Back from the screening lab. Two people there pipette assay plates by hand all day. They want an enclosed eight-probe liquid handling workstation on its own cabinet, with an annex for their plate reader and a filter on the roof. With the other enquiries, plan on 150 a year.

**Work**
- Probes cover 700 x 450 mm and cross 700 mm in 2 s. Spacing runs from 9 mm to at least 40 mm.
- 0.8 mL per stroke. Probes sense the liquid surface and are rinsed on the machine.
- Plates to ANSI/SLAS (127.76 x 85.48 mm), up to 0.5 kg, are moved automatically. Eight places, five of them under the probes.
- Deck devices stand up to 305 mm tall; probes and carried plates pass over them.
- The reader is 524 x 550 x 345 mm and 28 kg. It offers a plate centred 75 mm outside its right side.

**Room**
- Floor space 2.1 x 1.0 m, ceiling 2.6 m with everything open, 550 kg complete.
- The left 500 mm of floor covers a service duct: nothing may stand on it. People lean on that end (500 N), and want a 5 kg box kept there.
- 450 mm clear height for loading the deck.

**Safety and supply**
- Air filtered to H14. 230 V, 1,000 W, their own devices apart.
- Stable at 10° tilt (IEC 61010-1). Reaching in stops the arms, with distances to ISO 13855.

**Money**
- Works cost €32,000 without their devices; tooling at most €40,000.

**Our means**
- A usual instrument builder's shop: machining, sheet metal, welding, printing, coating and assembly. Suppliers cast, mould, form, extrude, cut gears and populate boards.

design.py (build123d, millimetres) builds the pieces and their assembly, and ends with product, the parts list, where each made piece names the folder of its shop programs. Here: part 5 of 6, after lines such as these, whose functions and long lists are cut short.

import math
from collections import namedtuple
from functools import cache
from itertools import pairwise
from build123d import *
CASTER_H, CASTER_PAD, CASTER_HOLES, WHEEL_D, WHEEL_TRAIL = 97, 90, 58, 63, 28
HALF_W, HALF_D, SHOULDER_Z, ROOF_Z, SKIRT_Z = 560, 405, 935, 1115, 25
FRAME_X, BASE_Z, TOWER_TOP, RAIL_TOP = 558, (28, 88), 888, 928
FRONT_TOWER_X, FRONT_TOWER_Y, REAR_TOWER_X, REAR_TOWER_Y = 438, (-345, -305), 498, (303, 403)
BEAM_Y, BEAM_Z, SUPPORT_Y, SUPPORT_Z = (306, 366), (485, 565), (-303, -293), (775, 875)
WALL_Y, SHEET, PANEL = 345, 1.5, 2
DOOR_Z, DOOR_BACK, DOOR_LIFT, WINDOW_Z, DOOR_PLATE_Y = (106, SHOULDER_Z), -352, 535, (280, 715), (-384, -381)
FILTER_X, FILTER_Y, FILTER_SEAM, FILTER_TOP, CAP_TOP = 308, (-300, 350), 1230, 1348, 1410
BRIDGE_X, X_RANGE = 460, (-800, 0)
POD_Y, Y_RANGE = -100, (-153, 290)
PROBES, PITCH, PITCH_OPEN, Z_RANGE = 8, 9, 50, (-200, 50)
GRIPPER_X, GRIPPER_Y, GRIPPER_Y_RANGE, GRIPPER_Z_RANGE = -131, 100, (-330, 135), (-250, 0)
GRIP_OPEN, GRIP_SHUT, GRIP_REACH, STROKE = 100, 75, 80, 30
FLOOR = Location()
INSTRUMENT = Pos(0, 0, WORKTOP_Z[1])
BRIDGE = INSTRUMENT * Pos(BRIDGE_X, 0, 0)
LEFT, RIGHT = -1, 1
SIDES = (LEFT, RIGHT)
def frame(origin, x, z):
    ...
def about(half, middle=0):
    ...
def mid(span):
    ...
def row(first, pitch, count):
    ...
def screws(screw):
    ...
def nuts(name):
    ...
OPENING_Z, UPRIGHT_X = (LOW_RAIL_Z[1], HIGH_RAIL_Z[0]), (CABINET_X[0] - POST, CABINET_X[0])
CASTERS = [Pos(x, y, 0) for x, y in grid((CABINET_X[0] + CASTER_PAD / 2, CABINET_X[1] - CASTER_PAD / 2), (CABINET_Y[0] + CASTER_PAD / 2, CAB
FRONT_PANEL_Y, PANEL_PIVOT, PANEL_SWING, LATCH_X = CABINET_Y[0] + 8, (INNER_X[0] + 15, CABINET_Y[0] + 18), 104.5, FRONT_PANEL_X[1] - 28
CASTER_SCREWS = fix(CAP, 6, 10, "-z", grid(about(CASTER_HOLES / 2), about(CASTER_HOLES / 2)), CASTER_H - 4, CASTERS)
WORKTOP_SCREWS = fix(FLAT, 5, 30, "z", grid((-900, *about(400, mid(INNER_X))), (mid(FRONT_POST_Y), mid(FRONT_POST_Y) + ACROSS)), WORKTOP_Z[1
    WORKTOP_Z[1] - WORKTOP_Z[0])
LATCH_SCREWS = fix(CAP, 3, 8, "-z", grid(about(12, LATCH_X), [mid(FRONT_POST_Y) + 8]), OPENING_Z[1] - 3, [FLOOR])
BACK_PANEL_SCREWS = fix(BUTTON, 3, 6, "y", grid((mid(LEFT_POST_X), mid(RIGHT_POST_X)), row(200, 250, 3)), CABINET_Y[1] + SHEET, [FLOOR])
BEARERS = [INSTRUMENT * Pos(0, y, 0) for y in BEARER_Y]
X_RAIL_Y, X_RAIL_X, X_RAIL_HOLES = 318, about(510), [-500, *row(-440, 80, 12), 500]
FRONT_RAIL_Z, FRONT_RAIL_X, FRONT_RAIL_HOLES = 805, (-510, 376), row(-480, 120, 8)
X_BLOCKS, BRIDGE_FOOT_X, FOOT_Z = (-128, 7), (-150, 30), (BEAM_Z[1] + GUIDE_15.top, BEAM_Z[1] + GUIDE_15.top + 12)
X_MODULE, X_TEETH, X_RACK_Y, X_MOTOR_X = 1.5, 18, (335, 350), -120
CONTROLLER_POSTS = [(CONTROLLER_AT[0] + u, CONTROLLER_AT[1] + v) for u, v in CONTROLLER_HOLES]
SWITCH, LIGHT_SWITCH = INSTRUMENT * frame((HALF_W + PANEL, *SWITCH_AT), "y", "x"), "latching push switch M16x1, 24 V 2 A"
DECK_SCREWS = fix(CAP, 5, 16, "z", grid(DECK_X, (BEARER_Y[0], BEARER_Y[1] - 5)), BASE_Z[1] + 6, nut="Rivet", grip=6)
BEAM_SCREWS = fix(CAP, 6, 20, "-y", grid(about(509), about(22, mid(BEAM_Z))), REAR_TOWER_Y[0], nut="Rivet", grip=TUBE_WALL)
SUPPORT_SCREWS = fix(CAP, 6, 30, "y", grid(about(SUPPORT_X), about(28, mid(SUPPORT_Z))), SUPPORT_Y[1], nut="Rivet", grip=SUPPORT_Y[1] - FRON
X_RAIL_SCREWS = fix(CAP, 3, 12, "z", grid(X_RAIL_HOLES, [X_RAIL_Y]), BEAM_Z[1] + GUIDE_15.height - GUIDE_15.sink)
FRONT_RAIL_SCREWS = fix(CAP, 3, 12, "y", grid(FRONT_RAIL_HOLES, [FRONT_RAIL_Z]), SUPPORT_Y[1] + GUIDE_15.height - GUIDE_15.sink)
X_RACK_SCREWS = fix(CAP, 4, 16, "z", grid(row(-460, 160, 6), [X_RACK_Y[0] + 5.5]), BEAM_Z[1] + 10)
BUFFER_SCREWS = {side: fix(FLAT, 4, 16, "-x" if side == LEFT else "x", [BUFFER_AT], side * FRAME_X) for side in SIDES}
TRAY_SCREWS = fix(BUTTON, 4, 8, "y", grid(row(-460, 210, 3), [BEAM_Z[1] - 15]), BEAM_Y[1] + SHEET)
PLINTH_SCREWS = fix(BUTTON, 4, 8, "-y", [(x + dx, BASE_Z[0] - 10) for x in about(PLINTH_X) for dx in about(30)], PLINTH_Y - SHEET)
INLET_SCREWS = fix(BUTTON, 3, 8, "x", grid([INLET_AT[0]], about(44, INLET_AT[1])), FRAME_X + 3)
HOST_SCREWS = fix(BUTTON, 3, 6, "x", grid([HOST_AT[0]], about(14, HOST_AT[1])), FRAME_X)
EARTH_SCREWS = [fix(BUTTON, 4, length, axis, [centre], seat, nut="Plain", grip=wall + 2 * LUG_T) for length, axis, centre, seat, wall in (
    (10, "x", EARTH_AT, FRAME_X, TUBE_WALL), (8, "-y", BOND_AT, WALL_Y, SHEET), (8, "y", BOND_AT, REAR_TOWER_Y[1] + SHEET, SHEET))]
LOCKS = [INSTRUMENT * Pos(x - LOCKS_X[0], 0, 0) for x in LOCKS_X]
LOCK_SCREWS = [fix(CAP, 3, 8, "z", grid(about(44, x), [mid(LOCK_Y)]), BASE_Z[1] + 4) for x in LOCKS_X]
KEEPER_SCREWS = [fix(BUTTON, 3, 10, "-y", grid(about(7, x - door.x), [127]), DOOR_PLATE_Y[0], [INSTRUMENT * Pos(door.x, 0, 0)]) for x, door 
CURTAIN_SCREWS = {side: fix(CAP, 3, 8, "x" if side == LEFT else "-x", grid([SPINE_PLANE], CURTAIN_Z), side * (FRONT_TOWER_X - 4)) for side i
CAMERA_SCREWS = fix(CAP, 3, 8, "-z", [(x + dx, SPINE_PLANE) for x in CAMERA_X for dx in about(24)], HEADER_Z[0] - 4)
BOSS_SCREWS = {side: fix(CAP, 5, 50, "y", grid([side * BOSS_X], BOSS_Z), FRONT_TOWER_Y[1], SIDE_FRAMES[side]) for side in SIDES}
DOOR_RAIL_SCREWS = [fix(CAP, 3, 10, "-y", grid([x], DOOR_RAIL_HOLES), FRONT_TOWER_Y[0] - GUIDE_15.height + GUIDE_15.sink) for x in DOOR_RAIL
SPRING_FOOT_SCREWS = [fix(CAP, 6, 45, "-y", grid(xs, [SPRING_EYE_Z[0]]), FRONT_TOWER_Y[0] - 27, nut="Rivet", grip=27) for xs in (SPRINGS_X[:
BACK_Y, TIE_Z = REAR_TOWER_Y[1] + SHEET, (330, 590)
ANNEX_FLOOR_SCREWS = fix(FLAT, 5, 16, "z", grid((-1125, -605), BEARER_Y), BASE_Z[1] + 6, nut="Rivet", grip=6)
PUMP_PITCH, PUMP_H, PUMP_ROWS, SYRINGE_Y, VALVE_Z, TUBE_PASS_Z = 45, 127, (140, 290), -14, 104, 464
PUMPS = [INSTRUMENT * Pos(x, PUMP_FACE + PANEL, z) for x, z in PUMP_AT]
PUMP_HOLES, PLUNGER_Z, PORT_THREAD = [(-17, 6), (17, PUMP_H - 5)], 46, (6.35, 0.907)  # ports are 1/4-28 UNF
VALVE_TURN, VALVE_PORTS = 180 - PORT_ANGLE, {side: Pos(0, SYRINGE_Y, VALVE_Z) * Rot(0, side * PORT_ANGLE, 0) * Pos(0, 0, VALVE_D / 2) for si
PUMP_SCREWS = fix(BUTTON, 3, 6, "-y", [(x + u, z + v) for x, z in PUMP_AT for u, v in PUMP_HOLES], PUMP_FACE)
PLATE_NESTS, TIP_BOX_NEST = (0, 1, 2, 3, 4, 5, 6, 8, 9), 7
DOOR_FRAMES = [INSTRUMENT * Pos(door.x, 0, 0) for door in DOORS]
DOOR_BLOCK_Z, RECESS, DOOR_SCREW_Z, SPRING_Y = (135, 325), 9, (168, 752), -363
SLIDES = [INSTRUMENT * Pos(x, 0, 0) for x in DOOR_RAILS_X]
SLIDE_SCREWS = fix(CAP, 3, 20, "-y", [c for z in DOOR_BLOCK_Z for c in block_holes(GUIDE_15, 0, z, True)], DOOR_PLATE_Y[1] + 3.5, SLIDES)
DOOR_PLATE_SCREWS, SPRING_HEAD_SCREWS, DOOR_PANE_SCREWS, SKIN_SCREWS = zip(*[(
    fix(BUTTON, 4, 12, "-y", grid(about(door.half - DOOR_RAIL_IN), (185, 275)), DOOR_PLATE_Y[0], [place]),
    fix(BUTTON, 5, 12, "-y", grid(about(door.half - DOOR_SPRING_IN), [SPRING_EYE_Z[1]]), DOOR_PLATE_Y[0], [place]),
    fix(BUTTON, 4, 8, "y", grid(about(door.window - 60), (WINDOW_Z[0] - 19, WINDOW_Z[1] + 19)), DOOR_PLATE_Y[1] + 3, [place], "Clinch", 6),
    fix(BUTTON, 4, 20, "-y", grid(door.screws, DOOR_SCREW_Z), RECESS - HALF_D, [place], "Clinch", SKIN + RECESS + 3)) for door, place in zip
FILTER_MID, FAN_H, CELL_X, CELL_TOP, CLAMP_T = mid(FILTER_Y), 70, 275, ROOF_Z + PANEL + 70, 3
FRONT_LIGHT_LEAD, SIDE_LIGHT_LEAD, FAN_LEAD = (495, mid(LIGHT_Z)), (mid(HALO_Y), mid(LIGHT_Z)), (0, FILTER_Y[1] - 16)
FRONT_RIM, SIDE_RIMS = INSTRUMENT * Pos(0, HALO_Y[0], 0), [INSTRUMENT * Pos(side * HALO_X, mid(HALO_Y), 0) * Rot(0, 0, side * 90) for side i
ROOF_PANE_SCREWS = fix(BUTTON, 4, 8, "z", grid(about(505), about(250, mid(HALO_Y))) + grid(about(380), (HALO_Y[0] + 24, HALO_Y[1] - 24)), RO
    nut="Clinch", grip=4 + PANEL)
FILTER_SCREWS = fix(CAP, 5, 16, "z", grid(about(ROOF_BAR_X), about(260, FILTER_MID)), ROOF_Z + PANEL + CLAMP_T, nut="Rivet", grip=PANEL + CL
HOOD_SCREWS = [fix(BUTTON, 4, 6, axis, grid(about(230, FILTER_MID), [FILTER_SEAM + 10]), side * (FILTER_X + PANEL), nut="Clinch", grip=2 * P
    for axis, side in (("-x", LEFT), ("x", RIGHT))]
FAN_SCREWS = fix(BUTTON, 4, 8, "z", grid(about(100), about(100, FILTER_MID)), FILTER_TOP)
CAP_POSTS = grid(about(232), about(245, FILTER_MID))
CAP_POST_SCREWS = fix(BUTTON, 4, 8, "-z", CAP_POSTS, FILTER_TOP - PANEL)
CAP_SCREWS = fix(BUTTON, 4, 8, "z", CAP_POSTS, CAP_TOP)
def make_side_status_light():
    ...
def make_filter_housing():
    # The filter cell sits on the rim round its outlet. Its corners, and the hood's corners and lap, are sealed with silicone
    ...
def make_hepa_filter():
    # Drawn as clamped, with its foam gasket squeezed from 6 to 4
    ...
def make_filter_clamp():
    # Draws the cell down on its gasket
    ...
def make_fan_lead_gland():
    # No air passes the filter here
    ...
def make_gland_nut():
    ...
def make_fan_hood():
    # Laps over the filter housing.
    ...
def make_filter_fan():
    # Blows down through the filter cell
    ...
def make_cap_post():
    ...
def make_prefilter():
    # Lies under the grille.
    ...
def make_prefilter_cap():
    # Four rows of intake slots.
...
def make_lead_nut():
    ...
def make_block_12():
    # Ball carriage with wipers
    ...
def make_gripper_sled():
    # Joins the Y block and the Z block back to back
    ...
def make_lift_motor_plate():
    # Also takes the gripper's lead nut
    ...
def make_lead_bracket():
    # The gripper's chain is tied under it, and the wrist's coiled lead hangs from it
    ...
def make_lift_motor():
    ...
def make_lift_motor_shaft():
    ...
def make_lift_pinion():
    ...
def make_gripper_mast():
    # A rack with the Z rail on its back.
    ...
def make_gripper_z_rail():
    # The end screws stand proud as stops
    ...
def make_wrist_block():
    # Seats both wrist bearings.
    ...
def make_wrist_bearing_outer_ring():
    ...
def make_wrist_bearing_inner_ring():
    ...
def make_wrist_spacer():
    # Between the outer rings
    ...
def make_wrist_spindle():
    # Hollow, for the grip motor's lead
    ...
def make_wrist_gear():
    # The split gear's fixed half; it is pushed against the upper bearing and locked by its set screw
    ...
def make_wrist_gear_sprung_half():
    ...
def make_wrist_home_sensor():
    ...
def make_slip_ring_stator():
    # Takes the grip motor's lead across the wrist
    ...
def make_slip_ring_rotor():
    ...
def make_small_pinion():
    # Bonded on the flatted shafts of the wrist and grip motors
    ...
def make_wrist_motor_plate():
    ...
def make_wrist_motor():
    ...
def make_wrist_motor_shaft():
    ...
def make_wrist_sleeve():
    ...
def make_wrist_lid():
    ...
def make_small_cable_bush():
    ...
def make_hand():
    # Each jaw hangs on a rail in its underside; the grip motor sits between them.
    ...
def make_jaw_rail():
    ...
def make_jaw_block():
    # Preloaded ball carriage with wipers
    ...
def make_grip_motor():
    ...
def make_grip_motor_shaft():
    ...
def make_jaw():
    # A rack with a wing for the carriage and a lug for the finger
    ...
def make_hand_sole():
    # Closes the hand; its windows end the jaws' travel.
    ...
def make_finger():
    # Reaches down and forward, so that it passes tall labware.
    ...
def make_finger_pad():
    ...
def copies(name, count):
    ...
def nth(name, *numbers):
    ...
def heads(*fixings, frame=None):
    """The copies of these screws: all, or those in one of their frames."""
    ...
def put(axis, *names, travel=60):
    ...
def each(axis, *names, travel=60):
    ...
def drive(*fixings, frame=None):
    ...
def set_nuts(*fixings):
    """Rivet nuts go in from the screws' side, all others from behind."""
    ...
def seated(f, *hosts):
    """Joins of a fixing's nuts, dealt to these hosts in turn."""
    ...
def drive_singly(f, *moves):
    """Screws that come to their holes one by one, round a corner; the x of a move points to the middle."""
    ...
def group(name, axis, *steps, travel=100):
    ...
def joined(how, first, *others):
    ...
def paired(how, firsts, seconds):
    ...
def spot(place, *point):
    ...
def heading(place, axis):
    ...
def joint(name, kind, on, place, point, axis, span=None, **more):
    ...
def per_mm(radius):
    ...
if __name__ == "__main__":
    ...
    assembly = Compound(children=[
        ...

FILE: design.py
        *[place * make_side_status_light() for place in SIDE_RIMS],  # Side status light
        INSTRUMENT * make_filter_housing(),  # Filter housing-1
        INSTRUMENT * make_hepa_filter(),  # HEPA filter-1
        *[place * make_filter_clamp() for place in [INSTRUMENT * Pos(0, FILTER_MID, 0) * Rot(0, 0, turn) * Pos(0, -FILTER_MID, 0) for turn in (180, 0)]],  # Filter clamp
        INSTRUMENT * Pos(*FAN_LEAD, ROOF_Z + PANEL) * make_fan_lead_gland(),  # Fan lead gland-1
        INSTRUMENT * Pos(*FAN_LEAD, ROOF_Z - 6) * make_gland_nut(),  # Gland nut-1
        INSTRUMENT * make_fan_hood(),  # Fan hood-1
        INSTRUMENT * make_filter_fan(),  # Filter fan-1
        *[place * make_cap_post() for place in [INSTRUMENT * Pos(x, y, FILTER_TOP) for x, y in CAP_POSTS]],  # Cap post
        INSTRUMENT * make_prefilter(),  # Prefilter-1
        INSTRUMENT * make_prefilter_cap(),  # Prefilter cap-1
        INSTRUMENT * make_annex_front_post(),  # Annex front post-1
        INSTRUMENT * make_annex_rear_post(),  # Annex rear post-1
        *[place * make_annex_bearer() for place in BEARERS],  # Annex bearer
        INSTRUMENT * make_annex_sill_tube(),  # Annex sill tube-1
        INSTRUMENT * make_annex_header(),  # Annex header-1
        *[place * make_annex_top_rail() for place in [INSTRUMENT * Pos(0, y, 0) for y in (FRONT_TOWER_Y[0] + 13, REAR_TOWER_Y[1] - 10)]],  # Annex top rail
        INSTRUMENT * make_annex_floor(),  # Annex floor-1
        INSTRUMENT * make_annex_sill(),  # Annex sill-1
        INSTRUMENT * make_annex_back_cover(),  # Annex back cover-1
        INSTRUMENT * make_annex_roof_strip(),  # Annex roof strip-1
        INSTRUMENT * make_annex_roof_pane(),  # Annex roof pane-1
        *[place * make_tie_plate() for place in [INSTRUMENT * Pos(0, 0, z - TIE_Z[0]) for z in TIE_Z]],  # Tie plate
        *[place * make_door_lock() for place in LOCKS],  # Door lock
        *[place * make_lock_keeper() for place in LOCKS],  # Lock keeper
        INSTRUMENT * Pos(-835, -15, BASE_Z[1] + 6) * make_plate_reader(),  # Plate reader-1
        BRIDGE * make_bridge_foot(),  # Bridge foot-1
        BRIDGE * make_chain_bracket(),  # Chain bracket-1
        BRIDGE * make_bridge_rear_plate(),  # Bridge rear plate-1
        BRIDGE * make_bridge_front_plate(),  # Bridge front plate-1
        BRIDGE * make_bridge_spine(),  # Bridge spine-1
        *[place * make_bridge_flange() for place in [BRIDGE * Pos(0, mid(SPAN_Y), mid(SPINE_Z)) * Rot(turn, 0, 0) * Pos(0, -mid(SPAN_Y), -mid(SPINE_Z)) for turn in (180, 0)]],  # Bridge flange
        *[place * make_dowel() for place in [BRIDGE * frame((x, y - side * DOWEL_IN, z), "x", out) for side, y, out in zip(SIDES, SPAN_Y, ("-y", "y")) for x, z in DOWELS_AT]],  # Dowel
        BRIDGE * make_chain_shelf(),  # Chain shelf-1
        *[place * make_block_15() for place in [*[BRIDGE * Pos(x, X_RAIL_Y, BEAM_Z[1]) for x in X_BLOCKS], BRIDGE * frame((X_BLOCKS[0], SUPPORT_Y[1], FRONT_RAIL_Z), "x", "y"), *[s * frame((0, FRONT_TOWER_Y[0], z), "z", "-y") for s in SLIDES for z in DOOR_BLOCK_Z]]],  # Block 15
        X_DRIVE * make_x_motor(),  # X motor-1
        X_DRIVE * make_x_motor_shaft(),  # X motor shaft-1
        BRIDGE * Pos(*X_MOTOR_AT, 0) * Rot(0, 0, 90) * make_x_pinion(),  # X pinion-1
        *[place * make_z_motor() for place in Z_DRIVES],  # Z motor
        *[place * make_z_motor_shaft() for place in [shaft * MOTOR_SHAFT for shaft in SHAFTS]],  # Z motor shaft
        *[place * make_y_motor() for place in Y_DRIVES],  # Y motor
        *[place * make_y_motor_shaft() for place in [coupling * MOTOR_SHAFT for coupling in Y_COUPLINGS]],  # Y motor shaft
        *[place * make_z_coupling() for place in SHAFTS],  # Z coupling
        *[place * make_y_coupling() for place in Y_COUPLINGS],  # Y coupling
        *[place * make_z_shaft() for place in SHAFTS],  # Z shaft
        *[place * make_lead_screw() for place in Y_COUPLINGS],  # Lead screw
        *[place * make_shaft_bearing_outer_ring() for place in JOURNALS],  # Shaft bearing outer ring
        *[place * make_shaft_bearing_inner_ring() for place in JOURNALS],  # Shaft bearing inner ring
        *[place * make_pod_rail() for place in [BRIDGE * frame((SPINE_X[1], 0, z), "y", "x") for z in POD_RAIL_Z]],  # Pod rail
        BRIDGE * frame((SPINE_X[0], 0, GRIPPER_RAIL_Z), "y", "-x") * make_gripper_y_rail(),  # Gripper Y rail-1
        BRIDGE * make_bridge_left_cover(),  # Bridge left cover-1
        BRIDGE * make_bridge_right_cover(),  # Bridge right cover-1
        BRIDGE * make_bridge_nose_cover(),  # Bridge nose cover-1
        BRIDGE * make_board_panel(),  # Board panel-1
        BRIDGE * make_tube_holder(),  # Tube holder-1
        *[place * make_holder_spacer() for place in [BRIDGE * Pos(x, y, BOARD_PANEL_TOP) for x, y in HOLDER_SCREWS.centres]],  # Holder spacer
        *[place * make_driver_board() for place in DRIVERS],  # Driver board
        *[place * make_standoff() for place in [*[INSTRUMENT * frame((x, WALL_Y, z), "x", "y") for x, z in CONTROLLER_POSTS], *[BRIDGE * frame((PANEL_FACE, y, z), "y", "-x") for y, z in DRIVER_POSTS]]],  # Standoff
        *[place * make_probe_carrier() for place in CARRIERS],  # Probe carrier
        *[place * make_carrier_lid() for place in CARRIERS],  # Carrier lid
        *[place * make_carrier_shoe() for place in SHOES],  # Carrier shoe
        *[place * make_block_9() for place in [shoe * frame((SPINE_X[1], POD_BLOCK_Y, 0), "y", "x") for shoe in SHOES]],  # Block 9
        *[place * make_probe_rack() for place in CARRIERS],  # Probe rack
        *[place * make_probe_pinion() for place in [s * Pos(0, y, 0) for s, y in zip(SHAFTS, row(POD_Y, PITCH, PROBES))]],  # Probe pinion
        *[place * make_rack_cap() for place in [c * Pos(0, 0, RACK_Z[1]) for c in CARRIERS]],  # Rack cap
        *[place * make_tip_holder() for place in [c * Pos(0, 0, RACK_Z[0]) for c in CARRIERS]],  # Tip holder
        *[place * make_holder_stud() for place in [c * Pos(0, 0, RACK_Z[0] - 9) for c in CARRIERS]],  # Holder stud
        *[place * make_contact_washer() for place in [c * Pos(0, 0, RACK_Z[0] - HOLDER_L + TIP_SEAT) for c in CARRIERS]],  # Contact washer
        *[place * make_tip_collar() for place in [c * Pos(0, 0, RACK_Z[0] - HOLDER_L) for c in CARRIERS]],  # Tip collar
        *[place * make_fixed_tip() for place in [c * Pos(0, 0, RACK_Z[0] - HOLDER_L) for c in CARRIERS]],  # Fixed tip
        LEVER * make_pitch_lever(),  # Pitch lever-1
        RIBS[0] * make_pitch_rib_1(),  # Pitch rib 1-1
        RIBS[1] * make_pitch_rib_2(),  # Pitch rib 2-1
        RIBS[2] * make_pitch_rib_3(),  # Pitch rib 3-1
        RIBS[3] * make_pitch_rib_4(),  # Pitch rib 4-1
        RIBS[4] * make_pitch_rib_5(),  # Pitch rib 5-1
        RIBS[5] * make_pitch_rib_6(),  # Pitch rib 6-1
        RIBS[6] * make_pitch_rib_7(),  # Pitch rib 7-1
        *[place * make_knee_pin() for place in KNEES],  # Knee pin
        *[place * make_pivot_screw() for place in [c * Pos(0, 0, PIVOT_Z) for c in CARRIERS]],  # Pivot screw
        *[place * make_pivot_washer() for place in [c * Pos(RIB_X if c is CARRIERS[-1] else LEVER_X, 0, PIVOT_Z) for c in CARRIERS]],  # Pivot washer
        *[place * make_lead_nut() for place in [place * frame((x, y, z), "x", out) for place, (x, z), y, out in zip((CARRIERS[0], CARRIERS[-1], GRIPPER), LEAD_SCREWS_AT, (CARRIER_Y[0], LID_Y[1], LIFT_PLATE_Y[0]), ("-y", "y", "-y"))]],  # Lead nut
        *[place * make_block_12() for place in [GRIPPER * frame((SPINE_X[0], 0, GRIPPER_RAIL_Z), "y", "-x"), GRIPPER * frame((MAST_X[1], 0, LIFT_BLOCK_Z), "z", "x")]],  # Block 12
        GRIPPER * make_gripper_sled(),  # Gripper sled-1
        GRIPPER * make_lift_motor_plate(),  # Lift motor plate-1
        GRIPPER * make_lead_bracket(),  # Lead bracket-1
        LIFT_DRIVE * make_lift_motor(),  # Lift motor-1
        LIFT_DRIVE * Rot(0, 0, 90) * make_lift_motor_shaft(),  # Lift motor shaft-1
        GRIPPER * Pos(LIFT_AT[0], 0, LIFT_Z) * Rot(180, 0, 0) * make_lift_pinion(),  # Lift pinion-1
        GRIPPER * make_gripper_mast(),  # Gripper mast-1
        GRIPPER * frame((MAST_X[1], 0, 0), "z", "x") * make_gripper_z_rail(),  # Gripper Z rail-1
        WRIST * make_wrist_block(),  # Wrist block-1
        *[place * make_wrist_bearing_outer_ring() for place in [WRIST * Pos(0, 0, z) for z in WRIST_BEARINGS]],  # Wrist bearing outer ring
        *[place * make_wrist_bearing_inner_ring() for place in [WRIST * Pos(0, 0, z) for z in WRIST_BEARINGS]],  # Wrist bearing inner ring
        WRIST * Pos(0, 0, WRIST_BEARINGS[0] + 5) * make_wrist_spacer(),  # Wrist spacer-1
        WRIST * make_wrist_spindle(),  # Wrist spindle-1
        WRIST * make_wrist_gear(),  # Wrist gear-1
        WRIST * make_wrist_gear_sprung_half(),  # Wrist gear sprung half-1
        WRIST * Pos(*WRIST_HOME_AT, WRIST_BLOCK_Z[0]) * make_wrist_home_sensor(),  # Wrist home sensor-1
        WRIST * make_slip_ring_stator(),  # Slip ring stator-1
        WRIST * make_slip_ring_rotor(),  # Slip ring rotor-1
        *[place * make_small_pinion() for place in [WRIST * Pos(WRIST_OFFSET, 0, WRIST_GEAR_Z[0] + 0.5) * Rot(0, 0, HALF_TOOTH), WRIST * Pos(0, 0, HAND_Z[0] + 0.6) * Rot(0, 0, HALF_TOOTH)]],  # Small pinion
        WRIST * make_wrist_motor_plate(),  # Wrist motor plate-1
        WRIST_DRIVE * make_wrist_motor(),  # Wrist motor-1
        WRIST_DRIVE * Rot(0, 0, 90 - HALF_TOOTH) * make_wrist_motor_shaft(),  # Wrist motor shaft-1
        WRIST * make_wrist_sleeve(),  # Wrist sleeve-1
        WRIST * make_wrist_lid(),  # Wrist lid-1
        *[place * make_small_cable_bush() for place in SMALL_BUSHES],  # Small cable bush
        WRIST * make_hand(),  # Hand-1
        GRIP_DRIVE * make_grip_motor(),  # Grip motor-1
        GRIP_DRIVE * Rot(0, 0, -HALF_TOOTH) * make_grip_motor_shaft(),  # Grip motor shaft-1
        *[place * make_jaw_rail() for place in JAW_RAILS],  # Jaw rail
        *[place * make_jaw_block() for place in [place * Pos(JAW_BLOCK_AT[0], 0, 0) for place in JAW_RAILS]],  # Jaw block
        *[place * make_jaw() for place in JAWS],  # Jaw
        WRIST * make_hand_sole(),  # Hand sole-1
        *[place * make_finger() for place in [WRIST, WRIST * Pos(-2 * JAW_END - FINGER_T, 0, 0)]],  # Finger
        *[place * make_finger_pad() for place in [WRIST * Pos(side * (JAW_END - 1), -GRIP_REACH, mid(PAD_Z)) for side in SIDES]],  # Finger pad
        *screws("ISO10642 M2x6"),  # Countersunk screw M2x6
        *screws("ISO10642 M2x8"),  # Countersunk screw M2x8
        *screws("ISO10642 M3x8"),  # Countersunk screw M3x8
        *screws("ISO10642 M4x16"),  # Countersunk screw M4x16
        *screws("ISO10642 M5x16"),  # Countersunk screw M5x16
        *screws("ISO10642 M5x30"),  # Countersunk screw M5x30
        *screws("ISO4026 M3x4"),  # Set screw M3x4 with nylon patch
        *screws("ISO4026 M4x5"),  # Set screw M4x5 with nylon patch
        *screws("ISO4762 M2x6"),  # Cap screw M2x6
        *screws("ISO4762 M2x8"),  # Cap screw M2x8
        *screws("ISO4762 M2x12"),  # Cap screw M2x12
        *screws("ISO4762 M3x6"),  # Cap screw M3x6
        *screws("ISO4762 M3x8"),  # Cap screw M3x8
        *screws("ISO4762 M3x10"),  # Cap screw M3x10
        *screws("ISO4762 M3x12"),  # Cap screw M3x12
        *screws("ISO4762 M3x16"),  # Cap screw M3x16
        *screws("ISO4762 M3x20"),  # Cap screw M3x20
        *screws("ISO4762 M3x30"),  # Cap screw M3x30
        *screws("ISO4762 M3x35"),  # Cap screw M3x35
        *screws("ISO4762 M3x65"),  # Cap screw M3x65
        *screws("ISO4762 M4x6"),  # Cap screw M4x6
        *screws("ISO4762 M4x16"),  # Cap screw M4x16
        *screws("ISO4762 M4x20"),  # Cap screw M4x20
        *screws("ISO4762 M5x12"),  # Cap screw M5x12
        *screws("ISO4762 M5x16"),  # Cap screw M5x16
        *screws("ISO4762 M5x20"),  # Cap screw M5x20
        *screws("ISO4762 M5x25"),  # Cap screw M5x25
        *screws("ISO4762 M5x50"),  # Cap screw M5x50
        *screws("ISO4762 M6x10"),  # Cap screw M6x10
        *screws("ISO4762 M6x20"),  # Cap screw M6x20
        *screws("ISO4762 M6x30"),  # Cap screw M6x30
        *screws("ISO4762 M6x45"),  # Cap screw M6x45
        *screws("ISO7380 M3x6"),  # Button screw M3x6 with nylon patch
        *screws("ISO7380 M3x8"),  # Button screw M3x8 with nylon patch
        *screws("ISO7380 M3x10"),  # Button screw M3x10 with nylon patch
        *screws("ISO7380 M4x6"),  # Button screw M4x6 with nylon patch
        *screws("ISO7380 M4x8"),  # Button screw M4x8 with nylon patch
        *screws("ISO7380 M4x10"),  # Button screw M4x10 with nylon patch
        *screws("ISO7380 M4x12"),  # Button screw M4x12 with nylon patch
        *screws("ISO7380 M4x20"),  # Button screw M4x20 with nylon patch
        *screws("ISO7380 M5x8"),  # Button screw M5x8 with nylon patch
        *screws("ISO7380 M5x12"),  # Button screw M5x12 with nylon patch
        *nuts("Clinch nut M3"),  # Clinch nut M3
        *nuts("Clinch nut M4"),  # Clinch nut M4
        *nuts("Lock nut M4"),  # Lock nut M4
        *nuts("Plain nut M4"),  # Plain nut M4
        *nuts("Rivet nut M5"),  # Rivet nut M5
        *nuts("Rivet nut M6"),  # Rivet nut M6
    ])

    EIGHT = range(1, PROBES + 1)
    carrier = {k: "pod y" if k == 1 else "span" if k == PROBES else f"carrier {k}" for k in EIGHT}
    ribs, standoffs = [f"Pitch rib {gaps}-1" for gaps in EIGHT[:-1]], copies("Standoff", len(CONTROLLER_POSTS) + len(DRIVER_POSTS))
    controller_posts, driver_posts = standoffs[:len(CONTROLLER_POSTS)], standoffs[len(CONTROLLER_POSTS):]
    lead_screws = ["pod screw", "span screw", "gripper screw"]
    door_names, door_prefix = ("door", "annex door"), ("Door", "Annex door")
    spacers = [copies("Skin spacer", 12)[:8], copies("Skin spacer", 12)[8:]]

    bodies = {
        "frame": ["Worktop-1"],
        "cabinet door": ["Cabinet front panel-1"],
        "x": ["Bridge foot-1", "Chain bracket-1", *HOLDER_SCREWS.nuts, "Bridge rear plate-1", "Bridge front plate-1", "Bridge spine-1", *copies("Bridge flange", 2),
              *copies("Dowel", 4), "Chain shelf-1", *nth("Block 15", 1, 2, 3), "X motor-1", *copies("Z motor", 8), *copies("Y motor", 3),
              *copies("Shaft bearing outer ring", 11), *copies("Pod rail", 4), "Gripper Y rail-1", "Bridge left cover-1", "Bridge right cover-1", "Bridge nose cover-1",
              "Board panel-1", "Tube holder-1", *copies("Holder spacer", 2), *copies("Driver board", 4), *driver_posts,
              *heads(FOOT_SCREWS, CHAIN_SCREWS, HEEL_SCREWS, EAR_SCREWS, *SPINE_SCREWS, *FLANGE_SCREWS, *FLANGE_END_SCREWS, *SHELF_SCREWS, POD_RAIL_SCREWS, POD_STOP_SCREWS,
                  Z_MOTOR_SCREWS, Y_MOTOR_SCREWS, X_MOTOR_SCREWS, GRIPPER_RAIL_SCREWS, GRIPPER_STOP_SCREWS, *COVER_SCREWS, NOSE_SCREWS, BOARD_PANEL_SCREWS, DRIVER_SCREWS,
                  HOLDER_SCREWS)],
        "x pinion": ["X motor shaft-1", "X pinion-1", *heads(X_PINION_SCREW)],
        "gripper y": [*copies("Block 12", 2), "Gripper sled-1", "Lift motor plate-1", "Lift motor-1", "Lead nut-3", "Lead bracket-1", "Small cable bush-1",
            *heads(SLED_SCREWS, LIFT_BLOCK_SCREWS, LIFT_PLATE_SCREWS, LIFT_MOTOR_SCREWS, GRIPPER_NUT_SCREWS, LEAD_BRACKET_SCREWS)],
        "lift pinion": ["Lift motor shaft-1", "Lift pinion-1", *heads(LIFT_PINION_SCREW)],
        "gripper z": ["Gripper mast-1", "Gripper Z rail-1", "Wrist block-1", *copies("Wrist bearing outer ring", 2), "Wrist spacer-1", "Wrist motor plate-1",
            "Wrist motor-1", "Wrist sleeve-1", "Wrist lid-1", "Small cable bush-2", "Wrist home sensor-1", "Slip ring stator-1",
                      *heads(LIFT_RAIL_SCREWS, LIFT_STOP_SCREWS, MAST_SCREWS, WRIST_LID_SCREWS, WRIST_MOTOR_SCREWS)],
        "wrist pinion": ["Wrist motor shaft-1", "Small pinion-1"],
        "wrist": ["Wrist spindle-1", *copies("Wrist bearing inner ring", 2), "Wrist gear-1", "Wrist gear sprung half-1", "Slip ring rotor-1", "Hand-1", "Grip motor-1",
            *copies("Jaw rail", 2), "Hand sole-1", *heads(HAND_SCREWS, WRIST_FLAG, WRIST_GEAR_SCREW, GRIP_MOTOR_SCREWS, JAW_RAIL_SCREWS, SOLE_SCREWS)],
        "grip pinion": ["Grip motor shaft-1", "Small pinion-2"],
        "grip": ["Jaw-1", "Jaw block-1", "Finger-1", "Finger pad-2", *heads(JAW_SCREWS, FINGER_SCREWS, frame=0)],
        "left jaw": ["Jaw-2", "Jaw block-2", "Finger-2", "Finger pad-1", *heads(JAW_SCREWS, FINGER_SCREWS, frame=1)],
        "pitch lever": ["Pitch lever-1", *copies("Knee pin", len(ribs))],
        "light switch": ["Light switch button-1"],
    }
    joints = [
        joint("x", "slide", "frame", BRIDGE, (mid(X_BLOCKS), X_RAIL_Y, FOOT_Z[0]), "x", X_RANGE),
        joint("x pinion", "hinge", "x", BRIDGE, (*X_MOTOR_AT, FOOT_Z[1]), "z"),
        joint("gripper y", "slide", "x", GRIPPER, (SLED_X[1], 0, GRIPPER_RAIL_Z), "y", GRIPPER_Y_RANGE),
        joint("gripper z", "slide", "gripper y", GRIPPER, (SLED_X[0], 0, LIFT_BLOCK_Z), "z", GRIPPER_Z_RANGE),
        joint("lift pinion", "hinge", "gripper y", LIFT_DRIVE, (0, 0, 0), "y"),
        joint("wrist", "hinge", "gripper z", WRIST, (0, 0, mid(WRIST_BEARINGS)), "z", about(180)),
        joint("wrist pinion", "hinge", "gripper z", WRIST_DRIVE, (0, 0, 0), "z"),
        joint("grip", "slide", "wrist", JAWS[0], (*JAW_BLOCK_AT, JAW_RAIL_Z - 4), "-x", (0, JAW_TRAVEL)),
        joint("grip pinion", "hinge", "wrist", GRIP_DRIVE, (0, 0, 0), "z"),
        joint("left jaw", "slide", "wrist", JAWS[1], (*JAW_BLOCK_AT, JAW_RAIL_Z - 4), "x", (0, JAW_TRAVEL)),
        joint("light switch", "slide", "frame", SWITCH, (0, 0, 0), "-x", (0, 2), holds_by=["Light switch-1", "Light switch button-1"]),
        joint("cabinet door", "hinge", "frame", FLOOR, (*PANEL_PIVOT, mid(OPENING_Z)), "z", (-PANEL_SWING, 0), holds_by="hand"),
    ]
    couples = [
        {"follows": "x pinion", "drive": "x", "ratio": -per_mm(X_MODULE * X_TEETH / 2), "between": ["X pinion-1", "X rack-1"]},
        {"follows": "lift pinion", "drive": "gripper z", "ratio": -per_mm(PINION_R), "between": ["Lift pinion-1", "Gripper mast-1"]},
        {"follows": "wrist pinion", "drive": "wrist", "ratio": -WRIST_TEETH / SMALL_TEETH, "between": ["Small pinion-1", "Wrist gear-1"]},
        {"follows": "grip pinion", "drive": "grip", "ratio": per_mm(GRIP_R), "between": ["Small pinion-2", "Jaw-1"]},
        {"follows": "left jaw", "drive": "grip pinion", "ratio": 1 / per_mm(GRIP_R), "between": ["Jaw-2", "Small pinion-2"]},
    ]
    # Ratings are at the joint: N and mm/s, or N m and degrees a second.
    drives = [
        {"joint": "x", "by": ["X motor-1", "X motor shaft-1"], "rated": 130, "peak": 260, "speed": 600},
        {"joint": "pod y", "by": ["Y motor-1", "Y motor shaft-1"], "rated": 40, "peak": 80, "speed": 500},
        {"joint": "span", "by": ["Y motor-2", "Y motor shaft-2"], "rated": 40, "peak": 80, "speed": 300, "with": "pod y"},
        {"joint": "gripper y", "by": ["Y motor-3", "Y motor shaft-3"], "rated": 40, "peak": 80, "speed": 400},
        {"joint": "gripper z", "by": ["Lift motor-1", "Lift motor shaft-1"], "rated": 50, "peak": 90, "speed": 200, "brake": True},
        {"joint": "wrist", "by": ["Wrist motor-1", "Wrist motor shaft-1"], "rated": 0.5, "peak": 0.8, "speed": 180},
        {"joint": "grip", "by": ["Grip motor-1", "Grip motor shaft-1"], "rated": 45, "peak": 65, "speed": 15},
    ]
    loops, joins = [], []

    for k in EIGHT:
        place, first = CARRIERS[k - 1], k == 1
        bodies[carrier[k]] = [f"Probe carrier-{k}", f"Carrier lid-{k}", f"Carrier shoe-{k}", f"Block 9-{k}", f"Pivot screw-{k}", f"Pivot washer-{k}",
            *heads(LID_SCREWS, TONGUE_SCREWS, SHOE_SCREWS, frame=k - 1)]
        bodies[f"probe {k}"] = [f"Probe rack-{k}", f"Rack cap-{k}", f"Holder stud-{k}", f"Tip holder-{k}", f"Contact washer-{k}", f"Tip collar-{k}", f"Fixed tip-{k}"]
        bodies[f"pinion {k}"] = [f"Probe pinion-{k}"]
        bodies[f"shaft {k}"] = [f"Z shaft-{k}", f"Z coupling-{k}", f"Z motor shaft-{k}", f"Shaft bearing inner ring-{k}", *heads(*Z_SET_SCREWS, frame=k - 1)]
        bodies[f"plunger {k}"], bodies[f"valve {k}"] = [f"Pump carriage-{k}", f"Syringe plunger-{k}", f"Plunger thumbscrew-{k}"], [f"Valve plug-{k}"]
        joints += [
            joint(carrier[k], "slide", "x" if first else "pod y", SHOES[k - 1], (SPINE_X[1] + 4, POD_BLOCK_Y, 0), "y",
                Y_RANGE if first else (0, (k - 1) * (PITCH_OPEN - PITCH))),
            joint(f"probe {k}", "slide", carrier[k], place, (0, 0, mid(CARRIER_Z)), "z", Z_RANGE),
            joint(f"pinion {k}", "hinge", carrier[k], place, (PINION_X, 0, SHAFT_AT[k - 1][1]), "y"),
            joint(f"shaft {k}", "hinge", "x", SHAFTS[k - 1], (0, 0, 0), "y"),
            joint(f"plunger {k}", "slide", "frame", PUMPS[k - 1], (0, 11, PLUNGER_Z), "-z", (0, STROKE)),
            joint(f"valve {k}", "hinge", "frame", PUMPS[k - 1], (0, SYRINGE_Y, VALVE_Z), "y", (0, VALVE_TURN)),
        ]
        couples += [{"follows": f"pinion {k}", "drive": f"probe {k}", "ratio": per_mm(PINION_R), "between": [f"Probe pinion-{k}", f"Probe rack-{k}"]},
                    {"follows": f"shaft {k}", "drive": f"pinion {k}", "ratio": 1, "between": [f"Z shaft-{k}", f"Probe pinion-{k}"]}]
        drives += [{"joint": f"probe {k}", "by": [f"Z motor-{k}", f"Z motor shaft-{k}"], "rated": 20, "peak": 40, "speed": 300},
                   {"joint": f"plunger {k}", "by": [f"Pump-{k}", f"Pump carriage-{k}"], "rated": 60, "peak": 80, "speed": 25},
                   {"joint": f"valve {k}", "by": [f"Pump-{k}", f"Valve plug-{k}"], "rated": 0.3, "peak": 0.4, "speed": 360}]
        # The shafts and lead screws are a light push fit in their bearings, which come off with the front plate
        joins.append([f"Shaft bearing inner ring-{k}", f"Z shaft-{k}", "press"])
    joints.append(joint("pitch lever", "hinge", "span", LEVER, (LINK_T / 2, 0, 0), "x"))
    for gaps, name in enumerate(ribs, 1):
        bodies[f"rib {gaps}"] = [name]
        joints.append(joint(f"rib {gaps}", "hinge", carrier[PROBES - gaps], RIBS[gaps - 1], (LINK_T / 2, 0, 0), "x"))
        loops.append({"between": ["pitch lever", f"rib {gaps}"], "at": spot(RIBS[gaps - 1], LINK_T / 2, 0, gaps * RIB_STEP), "axis": [1, 0, 0]})
        joins.append([f"Knee pin-{gaps}", "Pitch lever-1", "stake"])
    bodies["pod y"] += ["Lead nut-1", *heads(POD_NUT_SCREWS)]
    bodies["span"] += ["Lead nut-2", *heads(SPAN_NUT_SCREWS)]
    # The span screw also turns with the pod screw, since both end carriers travel together
    for k, (name, axis) in enumerate(zip(lead_screws, ("pod y", "span", "gripper y")), 1):
        bodies[name] = [f"Lead screw-{k}", f"Y coupling-{k}", f"Y motor shaft-{k}", f"Shaft bearing inner ring-{PROBES + k}", *heads(*Y_SET_SCREWS, frame=k - 1)]
        joints.append(joint(name, "hinge", "x", Y_DRIVES[k - 1], (0, 0, 0), "y"))
        couples.append({"follows": name, "drive": axis, "ratio": -360 / LEAD, "between": [f"Lead screw-{k}", f"Lead nut-{k}"], "unit": True})
        joins.append([f"Shaft bearing inner ring-{PROBES + k}", f"Lead screw-{k}", "press"])
    for k, name in enumerate(door_names):
        both = (2 * k + 1, 2 * k + 2)
        bodies[name] = [f"{door_prefix[k]} skin-1", f"{door_prefix[k]} plate-1", f"{door_prefix[k]} pane-1", *spacers[k], *DOOR_PANE_SCREWS[k].nuts,
            *SKIN_SCREWS[k].nuts, *nth("Door slide bar", *both), *nth("Gas spring rod", *both), *nth("Block 15", *range(4 + 4 * k, 8 + 4 * k)),
                        *heads(SLIDE_SCREWS, frame=2 * k), *heads(SLIDE_SCREWS, frame=2 * k + 1),
                        *heads(DOOR_PLATE_SCREWS[k], SPRING_HEAD_SCREWS[k], DOOR_PANE_SCREWS[k], SKIN_SCREWS[k])]
        joints.append(joint(name, "slide", "frame", DOOR_FRAMES[k], (0, FRONT_TOWER_Y[0], mid(DOOR_BLOCK_Z)), "z", (0, DOOR_LIFT),
            holds_by=[f"Gas spring cylinder-{both[0]}", f"Gas spring rod-{both[0]}"]))
        joins += [*seated(DOOR_PANE_SCREWS[k], f"{door_prefix[k]} plate-1"), *seated(SKIN_SCREWS[k], f"{door_prefix[k]} plate-1")]
    for k, name in enumerate(door_names):
        bodies[name] += [f"Lock keeper-{k + 1}", *heads(KEEPER_SCREWS[k])]
    for k, place in enumerate(CASTERS, 1):  # the casters also swivel, and have a foot that screws down
        bodies[f"wheel {k}"] = [f"Caster wheel-{k}"]
        joints.append(joint(f"wheel {k}", "hinge", "frame", place, (-WHEEL_TRAIL, 0, WHEEL_D / 2), "y"))

    # Frames are MIG welded, the roof frame TIG welded.
    posts, rims = [("Cabinet left post-1", "Cabinet right post-1"), nth("Cabinet rear post", 1, 2)], ["Front rim-1", *copies("Side rim", 2)]
    for k, (left, right) in enumerate(posts, 1):
        joins += [*joined("weld", f"Cabinet low rail-{k}", left, right, "Cabinet low cross rail-2"),
            *joined("weld", f"Cabinet high rail-{k}", left, right, "Cabinet high cross rail-2"),
                  *joined("weld", left, "Cabinet low cross rail-1", "Cabinet high cross rail-1", f"Bracket upright-{k}", f"Caster pad-{k}", "Cabinet left panel-1"),
                  *joined("weld", right, "Cabinet low cross rail-3", "Cabinet high cross rail-3", f"Caster pad-{k + 2}", "Cabinet right panel-1"),
                  *joined("weld", f"Bracket arm-{k}", f"Bracket upright-{k}", f"Bracket strut-{k}", "Cabinet high cross rail-4"),
                  *joined("weld", f"Bracket strut-{k}", f"Bracket upright-{k}", "Bracket shelf-1"), [f"Bracket upright-{k}", "Bracket shelf-1", "weld"]]
    joins += [
        *joined("weld", "Cabinet divider-1", "Cabinet low rail-1", "Cabinet high rail-1"),
        *joined("weld", "Cabinet floor-1", "Cabinet low cross rail-1", "Cabinet low cross rail-3"),
        *joined("rests", "Cabinet floor-1", "Waste bin-1", *copies("Container", 2)), *joined("rests", "Worktop-1", *copies("Levelling foot", 8)),
        *joined("weld", "Front bearer-1", *nth("Base tie", 1, 2, 3), "Left front tower-1", "Right front tower-1", "Sill tube-1", *nth("Foot pad", 1, 3),
            *copies("Plinth lug", 2)),
        *joined("weld", "Rear bearer-1", *nth("Base tie", 1, 2, 3), "Left rear tower-1", "Right rear tower-1", *nth("Foot pad", 2, 4)),
        *[[cross, tower, "weld"] for cross in ("Sill tube-1", "Header-1") for tower in ("Left front tower-1", "Right front tower-1")],
        *joined("weld", "Top side rail-1", "Left front tower-1", "Left rear tower-1", "Top rear rail-1"),
        *joined("weld", "Top side rail-2", "Right front tower-1", "Right rear tower-1", "Top rear rail-1"),
        *joined("weld", "Annex bearer-1", *nth("Base tie", 4, 5), "Left front tower-2", "Annex front post-1", "Annex sill tube-1", *nth("Foot pad", 5, 7)),
        *joined("weld", "Annex bearer-2", *nth("Base tie", 4, 5), "Left rear tower-2", "Annex rear post-1", *nth("Foot pad", 6, 8)),
        *joined("weld", "Annex header-1", "Left front tower-2", "Annex front post-1"),
        *joined("weld", "Top side rail-3", "Left front tower-2", "Left rear tower-2", *copies("Annex top rail", 2)),
        *joined("weld", "Top side rail-4", "Annex front post-1", "Annex rear post-1", *copies("Annex top rail", 2)),
        *[[end, other, "weld"] for end in ("Halo front-1", "Halo rear-1") for other in (*copies("Halo side", 2), *copies("Roof bar", 2))],
        *paired("weld", ["Halo front-1", *copies("Halo side", 2)], rims), *paired("glue", rims, ["Front status light-1", *copies("Side status light", 2)]),
        *joined("glue", "Front glazing tape-1", "Halo front-1", "Halo front pane-1"),
        *paired("glue", [*copies("Halo side", 2)], [*copies("Side glazing tape", 2)]),
        *paired("glue", [*copies("Side glazing tape", 2)], [*copies("Halo side pane", 2)]),
        *joined("glue", "Left corner cover-1", *nth("Cover boss", 1, 2, 3)), *joined("glue", "Left corner cover-2", *nth("Cover boss", 4, 5, 6)),
        *joined("glue", "Right corner cover-1", *nth("Cover boss", 7, 8, 9)),
        ["HEPA filter-1", "Filter housing-1", "rests"],  # and is held down by its two clamps
        ["Prefilter-1", "Fan hood-1", "rests"], ["Plate reader-1", "Annex floor-1", "rests"],
        *joined("rests", "Thermal cycler-1", *nth("Deck plate", 2, 3, 4)), *joined("rests", "Tube rack scanner-1", *nth("Deck plate", 3, 4)),
        *joined("rests", "Shaker-1", *nth("Deck plate", 2, 3)), *joined("rests", "Tip waste box-1", *nth("Deck plate", 6, 7)),
        *paired("rests", [*copies("Microplate", 9), "Tip box-1"], [f"Positioner nest-{k // 2 + 1}" for k in (*PLATE_NESTS, TIP_BOX_NEST)]),
        *joined("press", "Rear wall-1", *controller_posts), *joined("press", "Board panel-1", *driver_posts), *joined("press", "Bridge spine-1", *copies("Dowel", 4)),
        *joined("press", "Bridge front plate-1", *copies("Shaft bearing outer ring", 11)),
        ["Small pinion-1", "Wrist motor shaft-1", "glue"], ["Small pinion-2", "Grip motor shaft-1", "glue"], ["Dip tube-1", "Container-2", "rests"],
        ["Drain barb-1", "Wash station-1", "press"], ["Tray drain-1", "Drip tray-1", "glue"],
        ["Slip ring stator-1", "Wrist motor plate-1", "glue"], ["Slip ring rotor-1", "Wrist spindle-1", "glue"],
        *seated(WORKTOP_SCREWS, *copies("Bracket arm", 2), *copies("Cabinet high rail", 2), *copies("Cabinet high rail", 2)),
        *seated(DECK_SCREWS, "Front bearer-1", "Rear bearer-1"), *seated(BEAM_SCREWS, "X beam-1"),
        *seated(SUPPORT_SCREWS, *2 * ["Left front tower-1"], *2 * ["Right front tower-1"]), *seated(SPRING_FOOT_SCREWS[0], "Sill tube-1"),
        *seated(SPRING_FOOT_SCREWS[1], "Annex sill tube-1"),
        *seated(ANNEX_FLOOR_SCREWS, *copies("Annex bearer", 2)), *seated(FILTER_SCREWS, *nth("Roof bar", 1, 1, 2, 2)), *seated(HOLDER_SCREWS, "Board panel-1"),
        *seated(ROOF_PANE_SCREWS, *nth("Halo side", 1, 1, 2, 2), *2 * ["Halo front-1", "Halo rear-1"]),
        *[join for f in HOOD_SCREWS for join in seated(f, "Filter housing-1")],
        # The cable bushes snap in behind their walls; their catches are left out
        *paired("press", [*copies("Large cable bush", 7)],
            [*[f"{hand} {tower} tower-1" for hand in ("Left", "Right") for tower in ("front", "front", "rear")], "Right front tower-1"]),
        *paired("press", [*copies("Small cable bush", 5)], ["Lead bracket-1", "Wrist lid-1", "Halo front-1", *copies("Halo side", 2)]),
        *joined("press", "Wrist block-1", *copies("Wrist bearing outer ring", 2)), *joined("press", "Wrist spindle-1", *copies("Wrist bearing inner ring", 2)),
        ["Finger-1", "Finger pad-2", "glue"], ["Finger-2", "Finger pad-1", "glue"],
    ]

    def bearing(kind, *numbers):
        return [*nth(f"{kind} bearing outer ring", *numbers), *nth(f"{kind} bearing inner ring", *numbers)]

    def carrier_steps(k):
        return [put("y", f"Probe carrier-{k}"), put("y", f"Carrier shoe-{k}"), put("y", f"Probe pinion-{k}"), put("y", f"Probe rack-{k}"),
            put("y", f"Carrier lid-{k}"), *drive(LID_SCREWS, TONGUE_SCREWS, frame=k - 1),
                put("z", f"Rack cap-{k}"), put("-z", f"Holder stud-{k}"), put("-z", f"Tip holder-{k}"), put("-z", f"Contact washer-{k}"), put("-z", f"Fixed tip-{k}"),
                put("-z", f"Tip collar-{k}", travel=100)]

    def corner_steps(name, bosses, side, frame, *more):
        return [*group(name, "-y", put("y", name), put("y", *nth("Cover boss", *bosses)), *more), *drive(BOSS_SCREWS[side], frame=frame)]

    def earth_steps(k, inside):
        return [*each(inside, f"Earth lock washer-{k + 1}", f"Earth lug-{k + 1}", travel=25), *drive(EARTH_SCREWS[k]), *set_nuts(EARTH_SCREWS[k])]

    def door_gear_steps(k):
        both = (2 * k + 1, 2 * k + 2)
        return [*[step for n in both for step in (put("-y", f"Door rail-{n}", *nth("Block 15", 2 * n + 2, 2 * n + 3)), *drive(DOOR_RAIL_SCREWS[n - 1]),
            put("-y", f"Door slide bar-{n}"), *drive(SLIDE_SCREWS, frame=n - 1),
                                                  put("-y", f"Gas spring cylinder-{n}", f"Gas spring rod-{n}"))], *drive(SPRING_FOOT_SCREWS[k])]

    def door_steps(k):
        name = door_prefix[k]
        keeper = [put("y", f"Lock keeper-{k + 1}"), *drive(KEEPER_SCREWS[k])]
        return [*group(door_names[k] + " glazing", "-y", put("y", f"{name} plate-1"), *set_nuts(DOOR_PANE_SCREWS[k], SKIN_SCREWS[k]),
            put("y", f"{name} pane-1"), *drive(DOOR_PANE_SCREWS[k]), *keeper), *drive(DOOR_PLATE_SCREWS[k], SPRING_HEAD_SCREWS[k]),
                put("-y", *spacers[k]), put("-y", f"{name} skin-1"), *drive(SKIN_SCREWS[k])]

    cabinet_steps = [
        put("z", "Cabinet left post-1"), *each("x", "Cabinet low rail-1", "Cabinet high rail-1", "Cabinet right post-1"), put("-y", "Cabinet divider-1"),
        *each("y", *copies("Cabinet low cross rail", 3), *nth("Cabinet high cross rail", 1, 2, 3), *copies("Cabinet rear post", 2), "Cabinet low rail-2",
            "Cabinet high rail-2"), put("-z", *copies("Caster pad", 4)),
        put("-x", "Cabinet floor-1", travel=1300), put("-x", "Cabinet left panel-1"), put("x", "Cabinet right panel-1"),
        put("-x", *copies("Bracket upright", 2)), put("-x", *copies("Bracket arm", 2)), put("-x", *copies("Bracket strut", 2)),
        put("z", "Cabinet high cross rail-4", travel=100), put("-x", "Bracket shelf-1", travel=400),
        *[put("-z", f"Caster-{k}", f"Caster wheel-{k}") for k in range(1, 5)], *drive(CASTER_SCREWS),
        *set_nuts(WORKTOP_SCREWS), put("z", "Worktop-1"), *drive(WORKTOP_SCREWS), put("-x", *copies("Quick coupling", 2), travel=10),
        put("-z", "Push latch-1"), *drive(LATCH_SCREWS), put("-y", "Container-1", travel=420),
        *group("supply", "-y", put("z", "Container-2"), put("z", "Dip tube-1", travel=400), travel=420),
        put("z", "Panel washer-1"), put("-y", "Cabinet front panel-1"), put("z", "Panel pivot-1", travel=20), put("-z", "Panel pivot-2", travel=20),
        put("y", "Cabinet back panel-1"), *drive(BACK_PANEL_SCREWS), put("-y", "Waste bin-1", travel=420)]
    pod_steps = [
        *[put("x", f"Pod rail-{n}", *nth("Block 9", n, n + 4)) for n in range(1, 5)], *drive(POD_RAIL_SCREWS, POD_STOP_SCREWS),
        *[step for k in EIGHT for step in (*group(f"probe unit {k}", "x", *carrier_steps(k), travel=120), *drive(SHOE_SCREWS, frame=k - 1))],
        put("x", *copies("Pivot washer", 7), travel=10),
        *group("pitch linkage", "x", put("x", "Pitch lever-1"), put("x", *ribs, travel=10), put("x", *copies("Knee pin", len(ribs)), travel=10), travel=10),
        put("x", "Pivot washer-8", travel=10), put("x", *copies("Pivot screw", 8), travel=15),
        put("-y", "Lead screw-1", "Lead nut-1", travel=600), *drive(POD_NUT_SCREWS), put("y", "Lead screw-2", "Lead nut-2", travel=600), *drive(SPAN_NUT_SCREWS)]
    hand_steps = [
        put("z", "Hand-1"), put("z", "Grip motor-1", "Grip motor shaft-1"), *drive(GRIP_MOTOR_SCREWS, WRIST_FLAG), put("-z", "Small pinion-2"),
        *[put("-z", f"Jaw rail-{k}", f"Jaw block-{k}") for k in (1, 2)], put("z", *heads(JAW_RAIL_SCREWS), travel=35)]
    wrist_steps = [
        put("z", "Wrist block-1"), put("z", *bearing("Wrist", 1)), put("z", "Wrist spacer-1"), put("z", *bearing("Wrist", 2)), put("-z", "Wrist home sensor-1"),
        put("-z", "Wrist spindle-1"), put("z", "Wrist gear-1", "Wrist gear sprung half-1"), put("y", *heads(WRIST_GEAR_SCREW), travel=25),
        *group("wrist drive", "z", put("z", "Wrist motor plate-1"), put("z", "Wrist motor-1", "Wrist motor shaft-1"),
            *drive(WRIST_MOTOR_SCREWS), put("-z", "Small pinion-1")), put("z", "Slip ring stator-1", "Slip ring rotor-1", travel=70),
        put("z", "Wrist sleeve-1"), put("z", "Wrist lid-1"), put("z", "Small cable bush-2"), *drive(WRIST_LID_SCREWS), *group("hand", "-z", *hand_steps),
        *drive(HAND_SCREWS), put("-z", *copies("Jaw", 2)), *drive(JAW_SCREWS), put("-z", "Hand sole-1"), *drive(SOLE_SCREWS),
        *group("right finger", "x", put("x", "Finger-1"), put("-x", "Finger pad-2")), *drive(FINGER_SCREWS, frame=0),
        *group("left finger", "-x", put("x", "Finger-2"), put("x", "Finger pad-1")), *drive(FINGER_SCREWS, frame=1)]
    gripper_steps = [
        put("x", "Gripper mast-1"), put("x", "Gripper Z rail-1", "Block 12-2"), *drive(LIFT_RAIL_SCREWS, LIFT_STOP_SCREWS),
        *group("wrist unit", "-x", *wrist_steps), *drive(MAST_SCREWS),
        put("x", "Gripper sled-1"), *drive(LIFT_BLOCK_SCREWS),
        *group("lift drive", "y", put("y", "Lift motor plate-1"), put("y", "Lift motor-1", "Lift motor shaft-1"), *drive(LIFT_MOTOR_SCREWS),
            put("-y", "Lift pinion-1"), *drive(LIFT_PINION_SCREW), put("-y", "Lead bracket-1"), *drive(LEAD_BRACKET_SCREWS), put("z", "Small cable bush-1")),
        *drive(LIFT_PLATE_SCREWS)]
    rear_plate_steps = [
        put("y", "Bridge rear plate-1"), *[put("y", f"Y motor-{k}", f"Y motor shaft-{k}") for k in (1, 2, 3)], *drive(Y_MOTOR_SCREWS),
        put("-y", *copies("Y coupling", 3), travel=20), *[step for k in range(3) for step in drive(Y_SET_SCREWS[1], frame=k)],
        *[put("y", f"Z motor-{k}", f"Z motor shaft-{k}") for k in EIGHT], *drive(Z_MOTOR_SCREWS)]
    bridge_steps = [
        put("y", "Bridge spine-1"), put("-y", *nth("Dowel", 1, 2), travel=20), put("y", *nth("Dowel", 3, 4), travel=20),
        put("-z", "Bridge flange-1"), put("z", "Bridge flange-2"), *drive(*FLANGE_SCREWS), *pod_steps,
        *group("rear plate", "y", *rear_plate_steps), *drive(SPINE_SCREWS[1], FLANGE_END_SCREWS[1]), *drive(Y_SET_SCREWS[0], frame=0), *drive(Y_SET_SCREWS[0], frame=1),
        put("-y", *copies("Z coupling", 8), travel=20), put("-y", *copies("Z shaft", 8), travel=600), *[step for k in range(PROBES) for step in drive(*Z_SET_SCREWS, frame=k)],
        put("-x", "Gripper Y rail-1", "Block 12-1"), *drive(GRIPPER_RAIL_SCREWS, GRIPPER_STOP_SCREWS), *group("gripper", "-x", *gripper_steps), *drive(SLED_SCREWS),
        put("-y", "Lead screw-3", "Lead nut-3", travel=600), *drive(GRIPPER_NUT_SCREWS), *drive(Y_SET_SCREWS[0], frame=2), put("-x", "Chain shelf-1"), *drive(SHELF_SCREWS[1]),
        *group("front plate", "-y", put("y", "Bridge front plate-1"), *[put("y", *bearing("Shaft", k), travel=10) for k in range(1, len(JOURNALS) + 1)]),
        *drive(SPINE_SCREWS[0], FLANGE_END_SCREWS[0], SHELF_SCREWS[0]),
        *group("drivers", "z", put("x", "Board panel-1"), *set_nuts(HOLDER_SCREWS), put("x", *driver_posts, travel=15), put("-x", *copies("Driver board", 4)),
            *drive(DRIVER_SCREWS), put("z", *copies("Holder spacer", 2)), put("z", "Tube holder-1"), *drive(HOLDER_SCREWS), travel=300), *drive(BOARD_PANEL_SCREWS)]
    pump_steps = [
        put("y", "Pump housing-1"), *[put("y", f"Pump-{k}", f"Pump carriage-{k}", f"Valve plug-{k}") for k in EIGHT], *drive(PUMP_SCREWS),
        *[{"put": [f"Syringe barrel-{k}", f"Syringe plunger-{k}"], "path": [[0, 0, -6], [0, -30, 0]], "aside": {f"Pump carriage-{k}": [0, 0, -15]}}
            for k in EIGHT], put("-y", *copies("Plunger thumbscrew", 8), travel=15),
        *[{"put": nth("Tube fitting", *[k + PROBES * (side == RIGHT) for k in EIGHT]), "path": [[7 * v for v in heading(VALVE_PORTS[side], "z")], [0, -40, 0]]}
            for side in SIDES]]
    roof_steps = [
        put("z", "Halo front-1"), put("y", *copies("Halo side", 2)), put("y", *copies("Roof bar", 2)), put("y", "Halo rear-1"),
        put("-x", "Side rim-1"), put("x", "Side rim-2"), put("-y", "Front rim-1"), *set_nuts(FILTER_SCREWS),
        *[{"put": [nut], "path": [[0, 0, -8], [math.copysign(40, -x), math.copysign(40, -y), 0], [0, 0, 40]]}
            for nut, (x, y) in zip(ROOF_PANE_SCREWS.nuts, ROOF_PANE_SCREWS.centres)],
        *each("y", "Front glazing tape-1", "Halo front pane-1", "Small cable bush-3", travel=20),
        *each("x", "Side glazing tape-1", "Halo side pane-1", travel=30), *each("-x", "Side glazing tape-2", "Halo side pane-2", travel=30),
        *[{"put": [name], "path": [[-side * 100, 0, 0], [0, 0, 60]]} for side, name in zip(SIDES, nth("Small cable bush", 4, 5))],
        put("-y", "Front status light-1"), put("-x", "Side status light-1"), put("x", "Side status light-2")]
    hood_steps = [
        put("z", "Fan hood-1"), put("z", *copies("Cap post", 4)), *drive(CAP_POST_SCREWS), put("-z", "Filter fan-1", travel=130), *drive(FAN_SCREWS),
        put("z", "Prefilter-1", travel=70), put("z", "Prefilter cap-1", travel=70), *drive(CAP_SCREWS)]
    instrument_steps = [
        put("z", "Front bearer-1"), put("y", *nth("Base tie", 1, 2, 3)), put("y", "Rear bearer-1"), *set_nuts(DECK_SCREWS),
        put("-z", *nth("Foot pad", 1, 2, 3, 4), *copies("Plinth lug", 2)), *each("-y", "Left front tower-1", "Right front tower-1", "Sill tube-1", "Header-1"),
        *set_nuts(SUPPORT_SCREWS, SPRING_FOOT_SCREWS[0]),
        put("y", "Left rear tower-1", "Right rear tower-1"), put("z", *nth("Top side rail", 1, 2)), put("z", "Top rear rail-1"),
        put("-z", *nth("Foot lock nut", 1, 2, 3, 4)), put("-z", *nth("Levelling foot", 1, 2, 3, 4)),
        *[put(axis, name, travel=15) for axis, name in zip(("x", "y", "-y", "-x", "y", "-y", "-y"), [*copies("Large cable bush", 7)])],
        *group("X guide", "y", put("y", "X beam-1"), *set_nuts(BEAM_SCREWS), put("z", "X rail-1", *nth("Block 15", 1, 2)), put("z", "X rack-1"),
            put("z", "X home sensor-1"), put("y", "Chain tray-1"), *drive(X_RAIL_SCREWS, X_RACK_SCREWS, TRAY_SCREWS), travel=110),
        *drive(BEAM_SCREWS), *[{"put": [f"X buffer-{k}"], "path": [[-60 * side, 0, 0], [0, 70, 0]]} for k, side in enumerate(SIDES, 1)],
        *drive(*BUFFER_SCREWS.values()),
        put("-y", "Plinth-1", travel=50), *drive(PLINTH_SCREWS),
        *group("front guide", "y", put("y", "Front X support-1"), put("-y", *copies("Support shim", 2)), put("y", "Front X rail-1", "Block 15-3"),
            *drive(FRONT_RAIL_SCREWS)), *drive_singly(SUPPORT_SCREWS, (0, 20, 0), (80, 0, 0)),
        *corner_steps("Left corner cover-1", (1, 2, 3), LEFT, 0), *corner_steps("Right corner cover-1", (7, 8, 9), RIGHT, 0,
            put("-y", "Stop button-1"), put("y", "Stop button nut-1")),
        put("x", "Light curtain-1"), put("-x", "Light curtain-2"), *drive(*CURTAIN_SCREWS.values()), put("-z", *copies("Deck camera", 2)),
        *drive(CAMERA_SCREWS), put("z", "Door lock-1"), *drive(LOCK_SCREWS[0]),
        put("x", "Mains inlet-1"), put("-x", "Host socket-1"), *drive(INLET_SCREWS, HOST_SCREWS), *earth_steps(0, "-x"),
        put("z", "Bridge foot-1"), *drive(FOOT_SCREWS), {"group": "bridge", "steps": bridge_steps}, {"put": ["@bridge"], "path": [[-130, 0, 0], [0, 0, 560]]},
        *drive(HEEL_SCREWS, EAR_SCREWS),
        *group("X drive", "z", put("z", "X motor-1", "X motor shaft-1"), put("-z", "X pinion-1"), *drive(X_PINION_SCREW), travel=40), *drive(X_MOTOR_SCREWS),
        put("y", "Chain bracket-1"), *drive(CHAIN_SCREWS),
        put("-x", "Bridge left cover-1"), put("x", "Bridge right cover-1"), put("-z", "Bridge nose cover-1", travel=170), *drive(*COVER_SCREWS, NOSE_SCREWS),
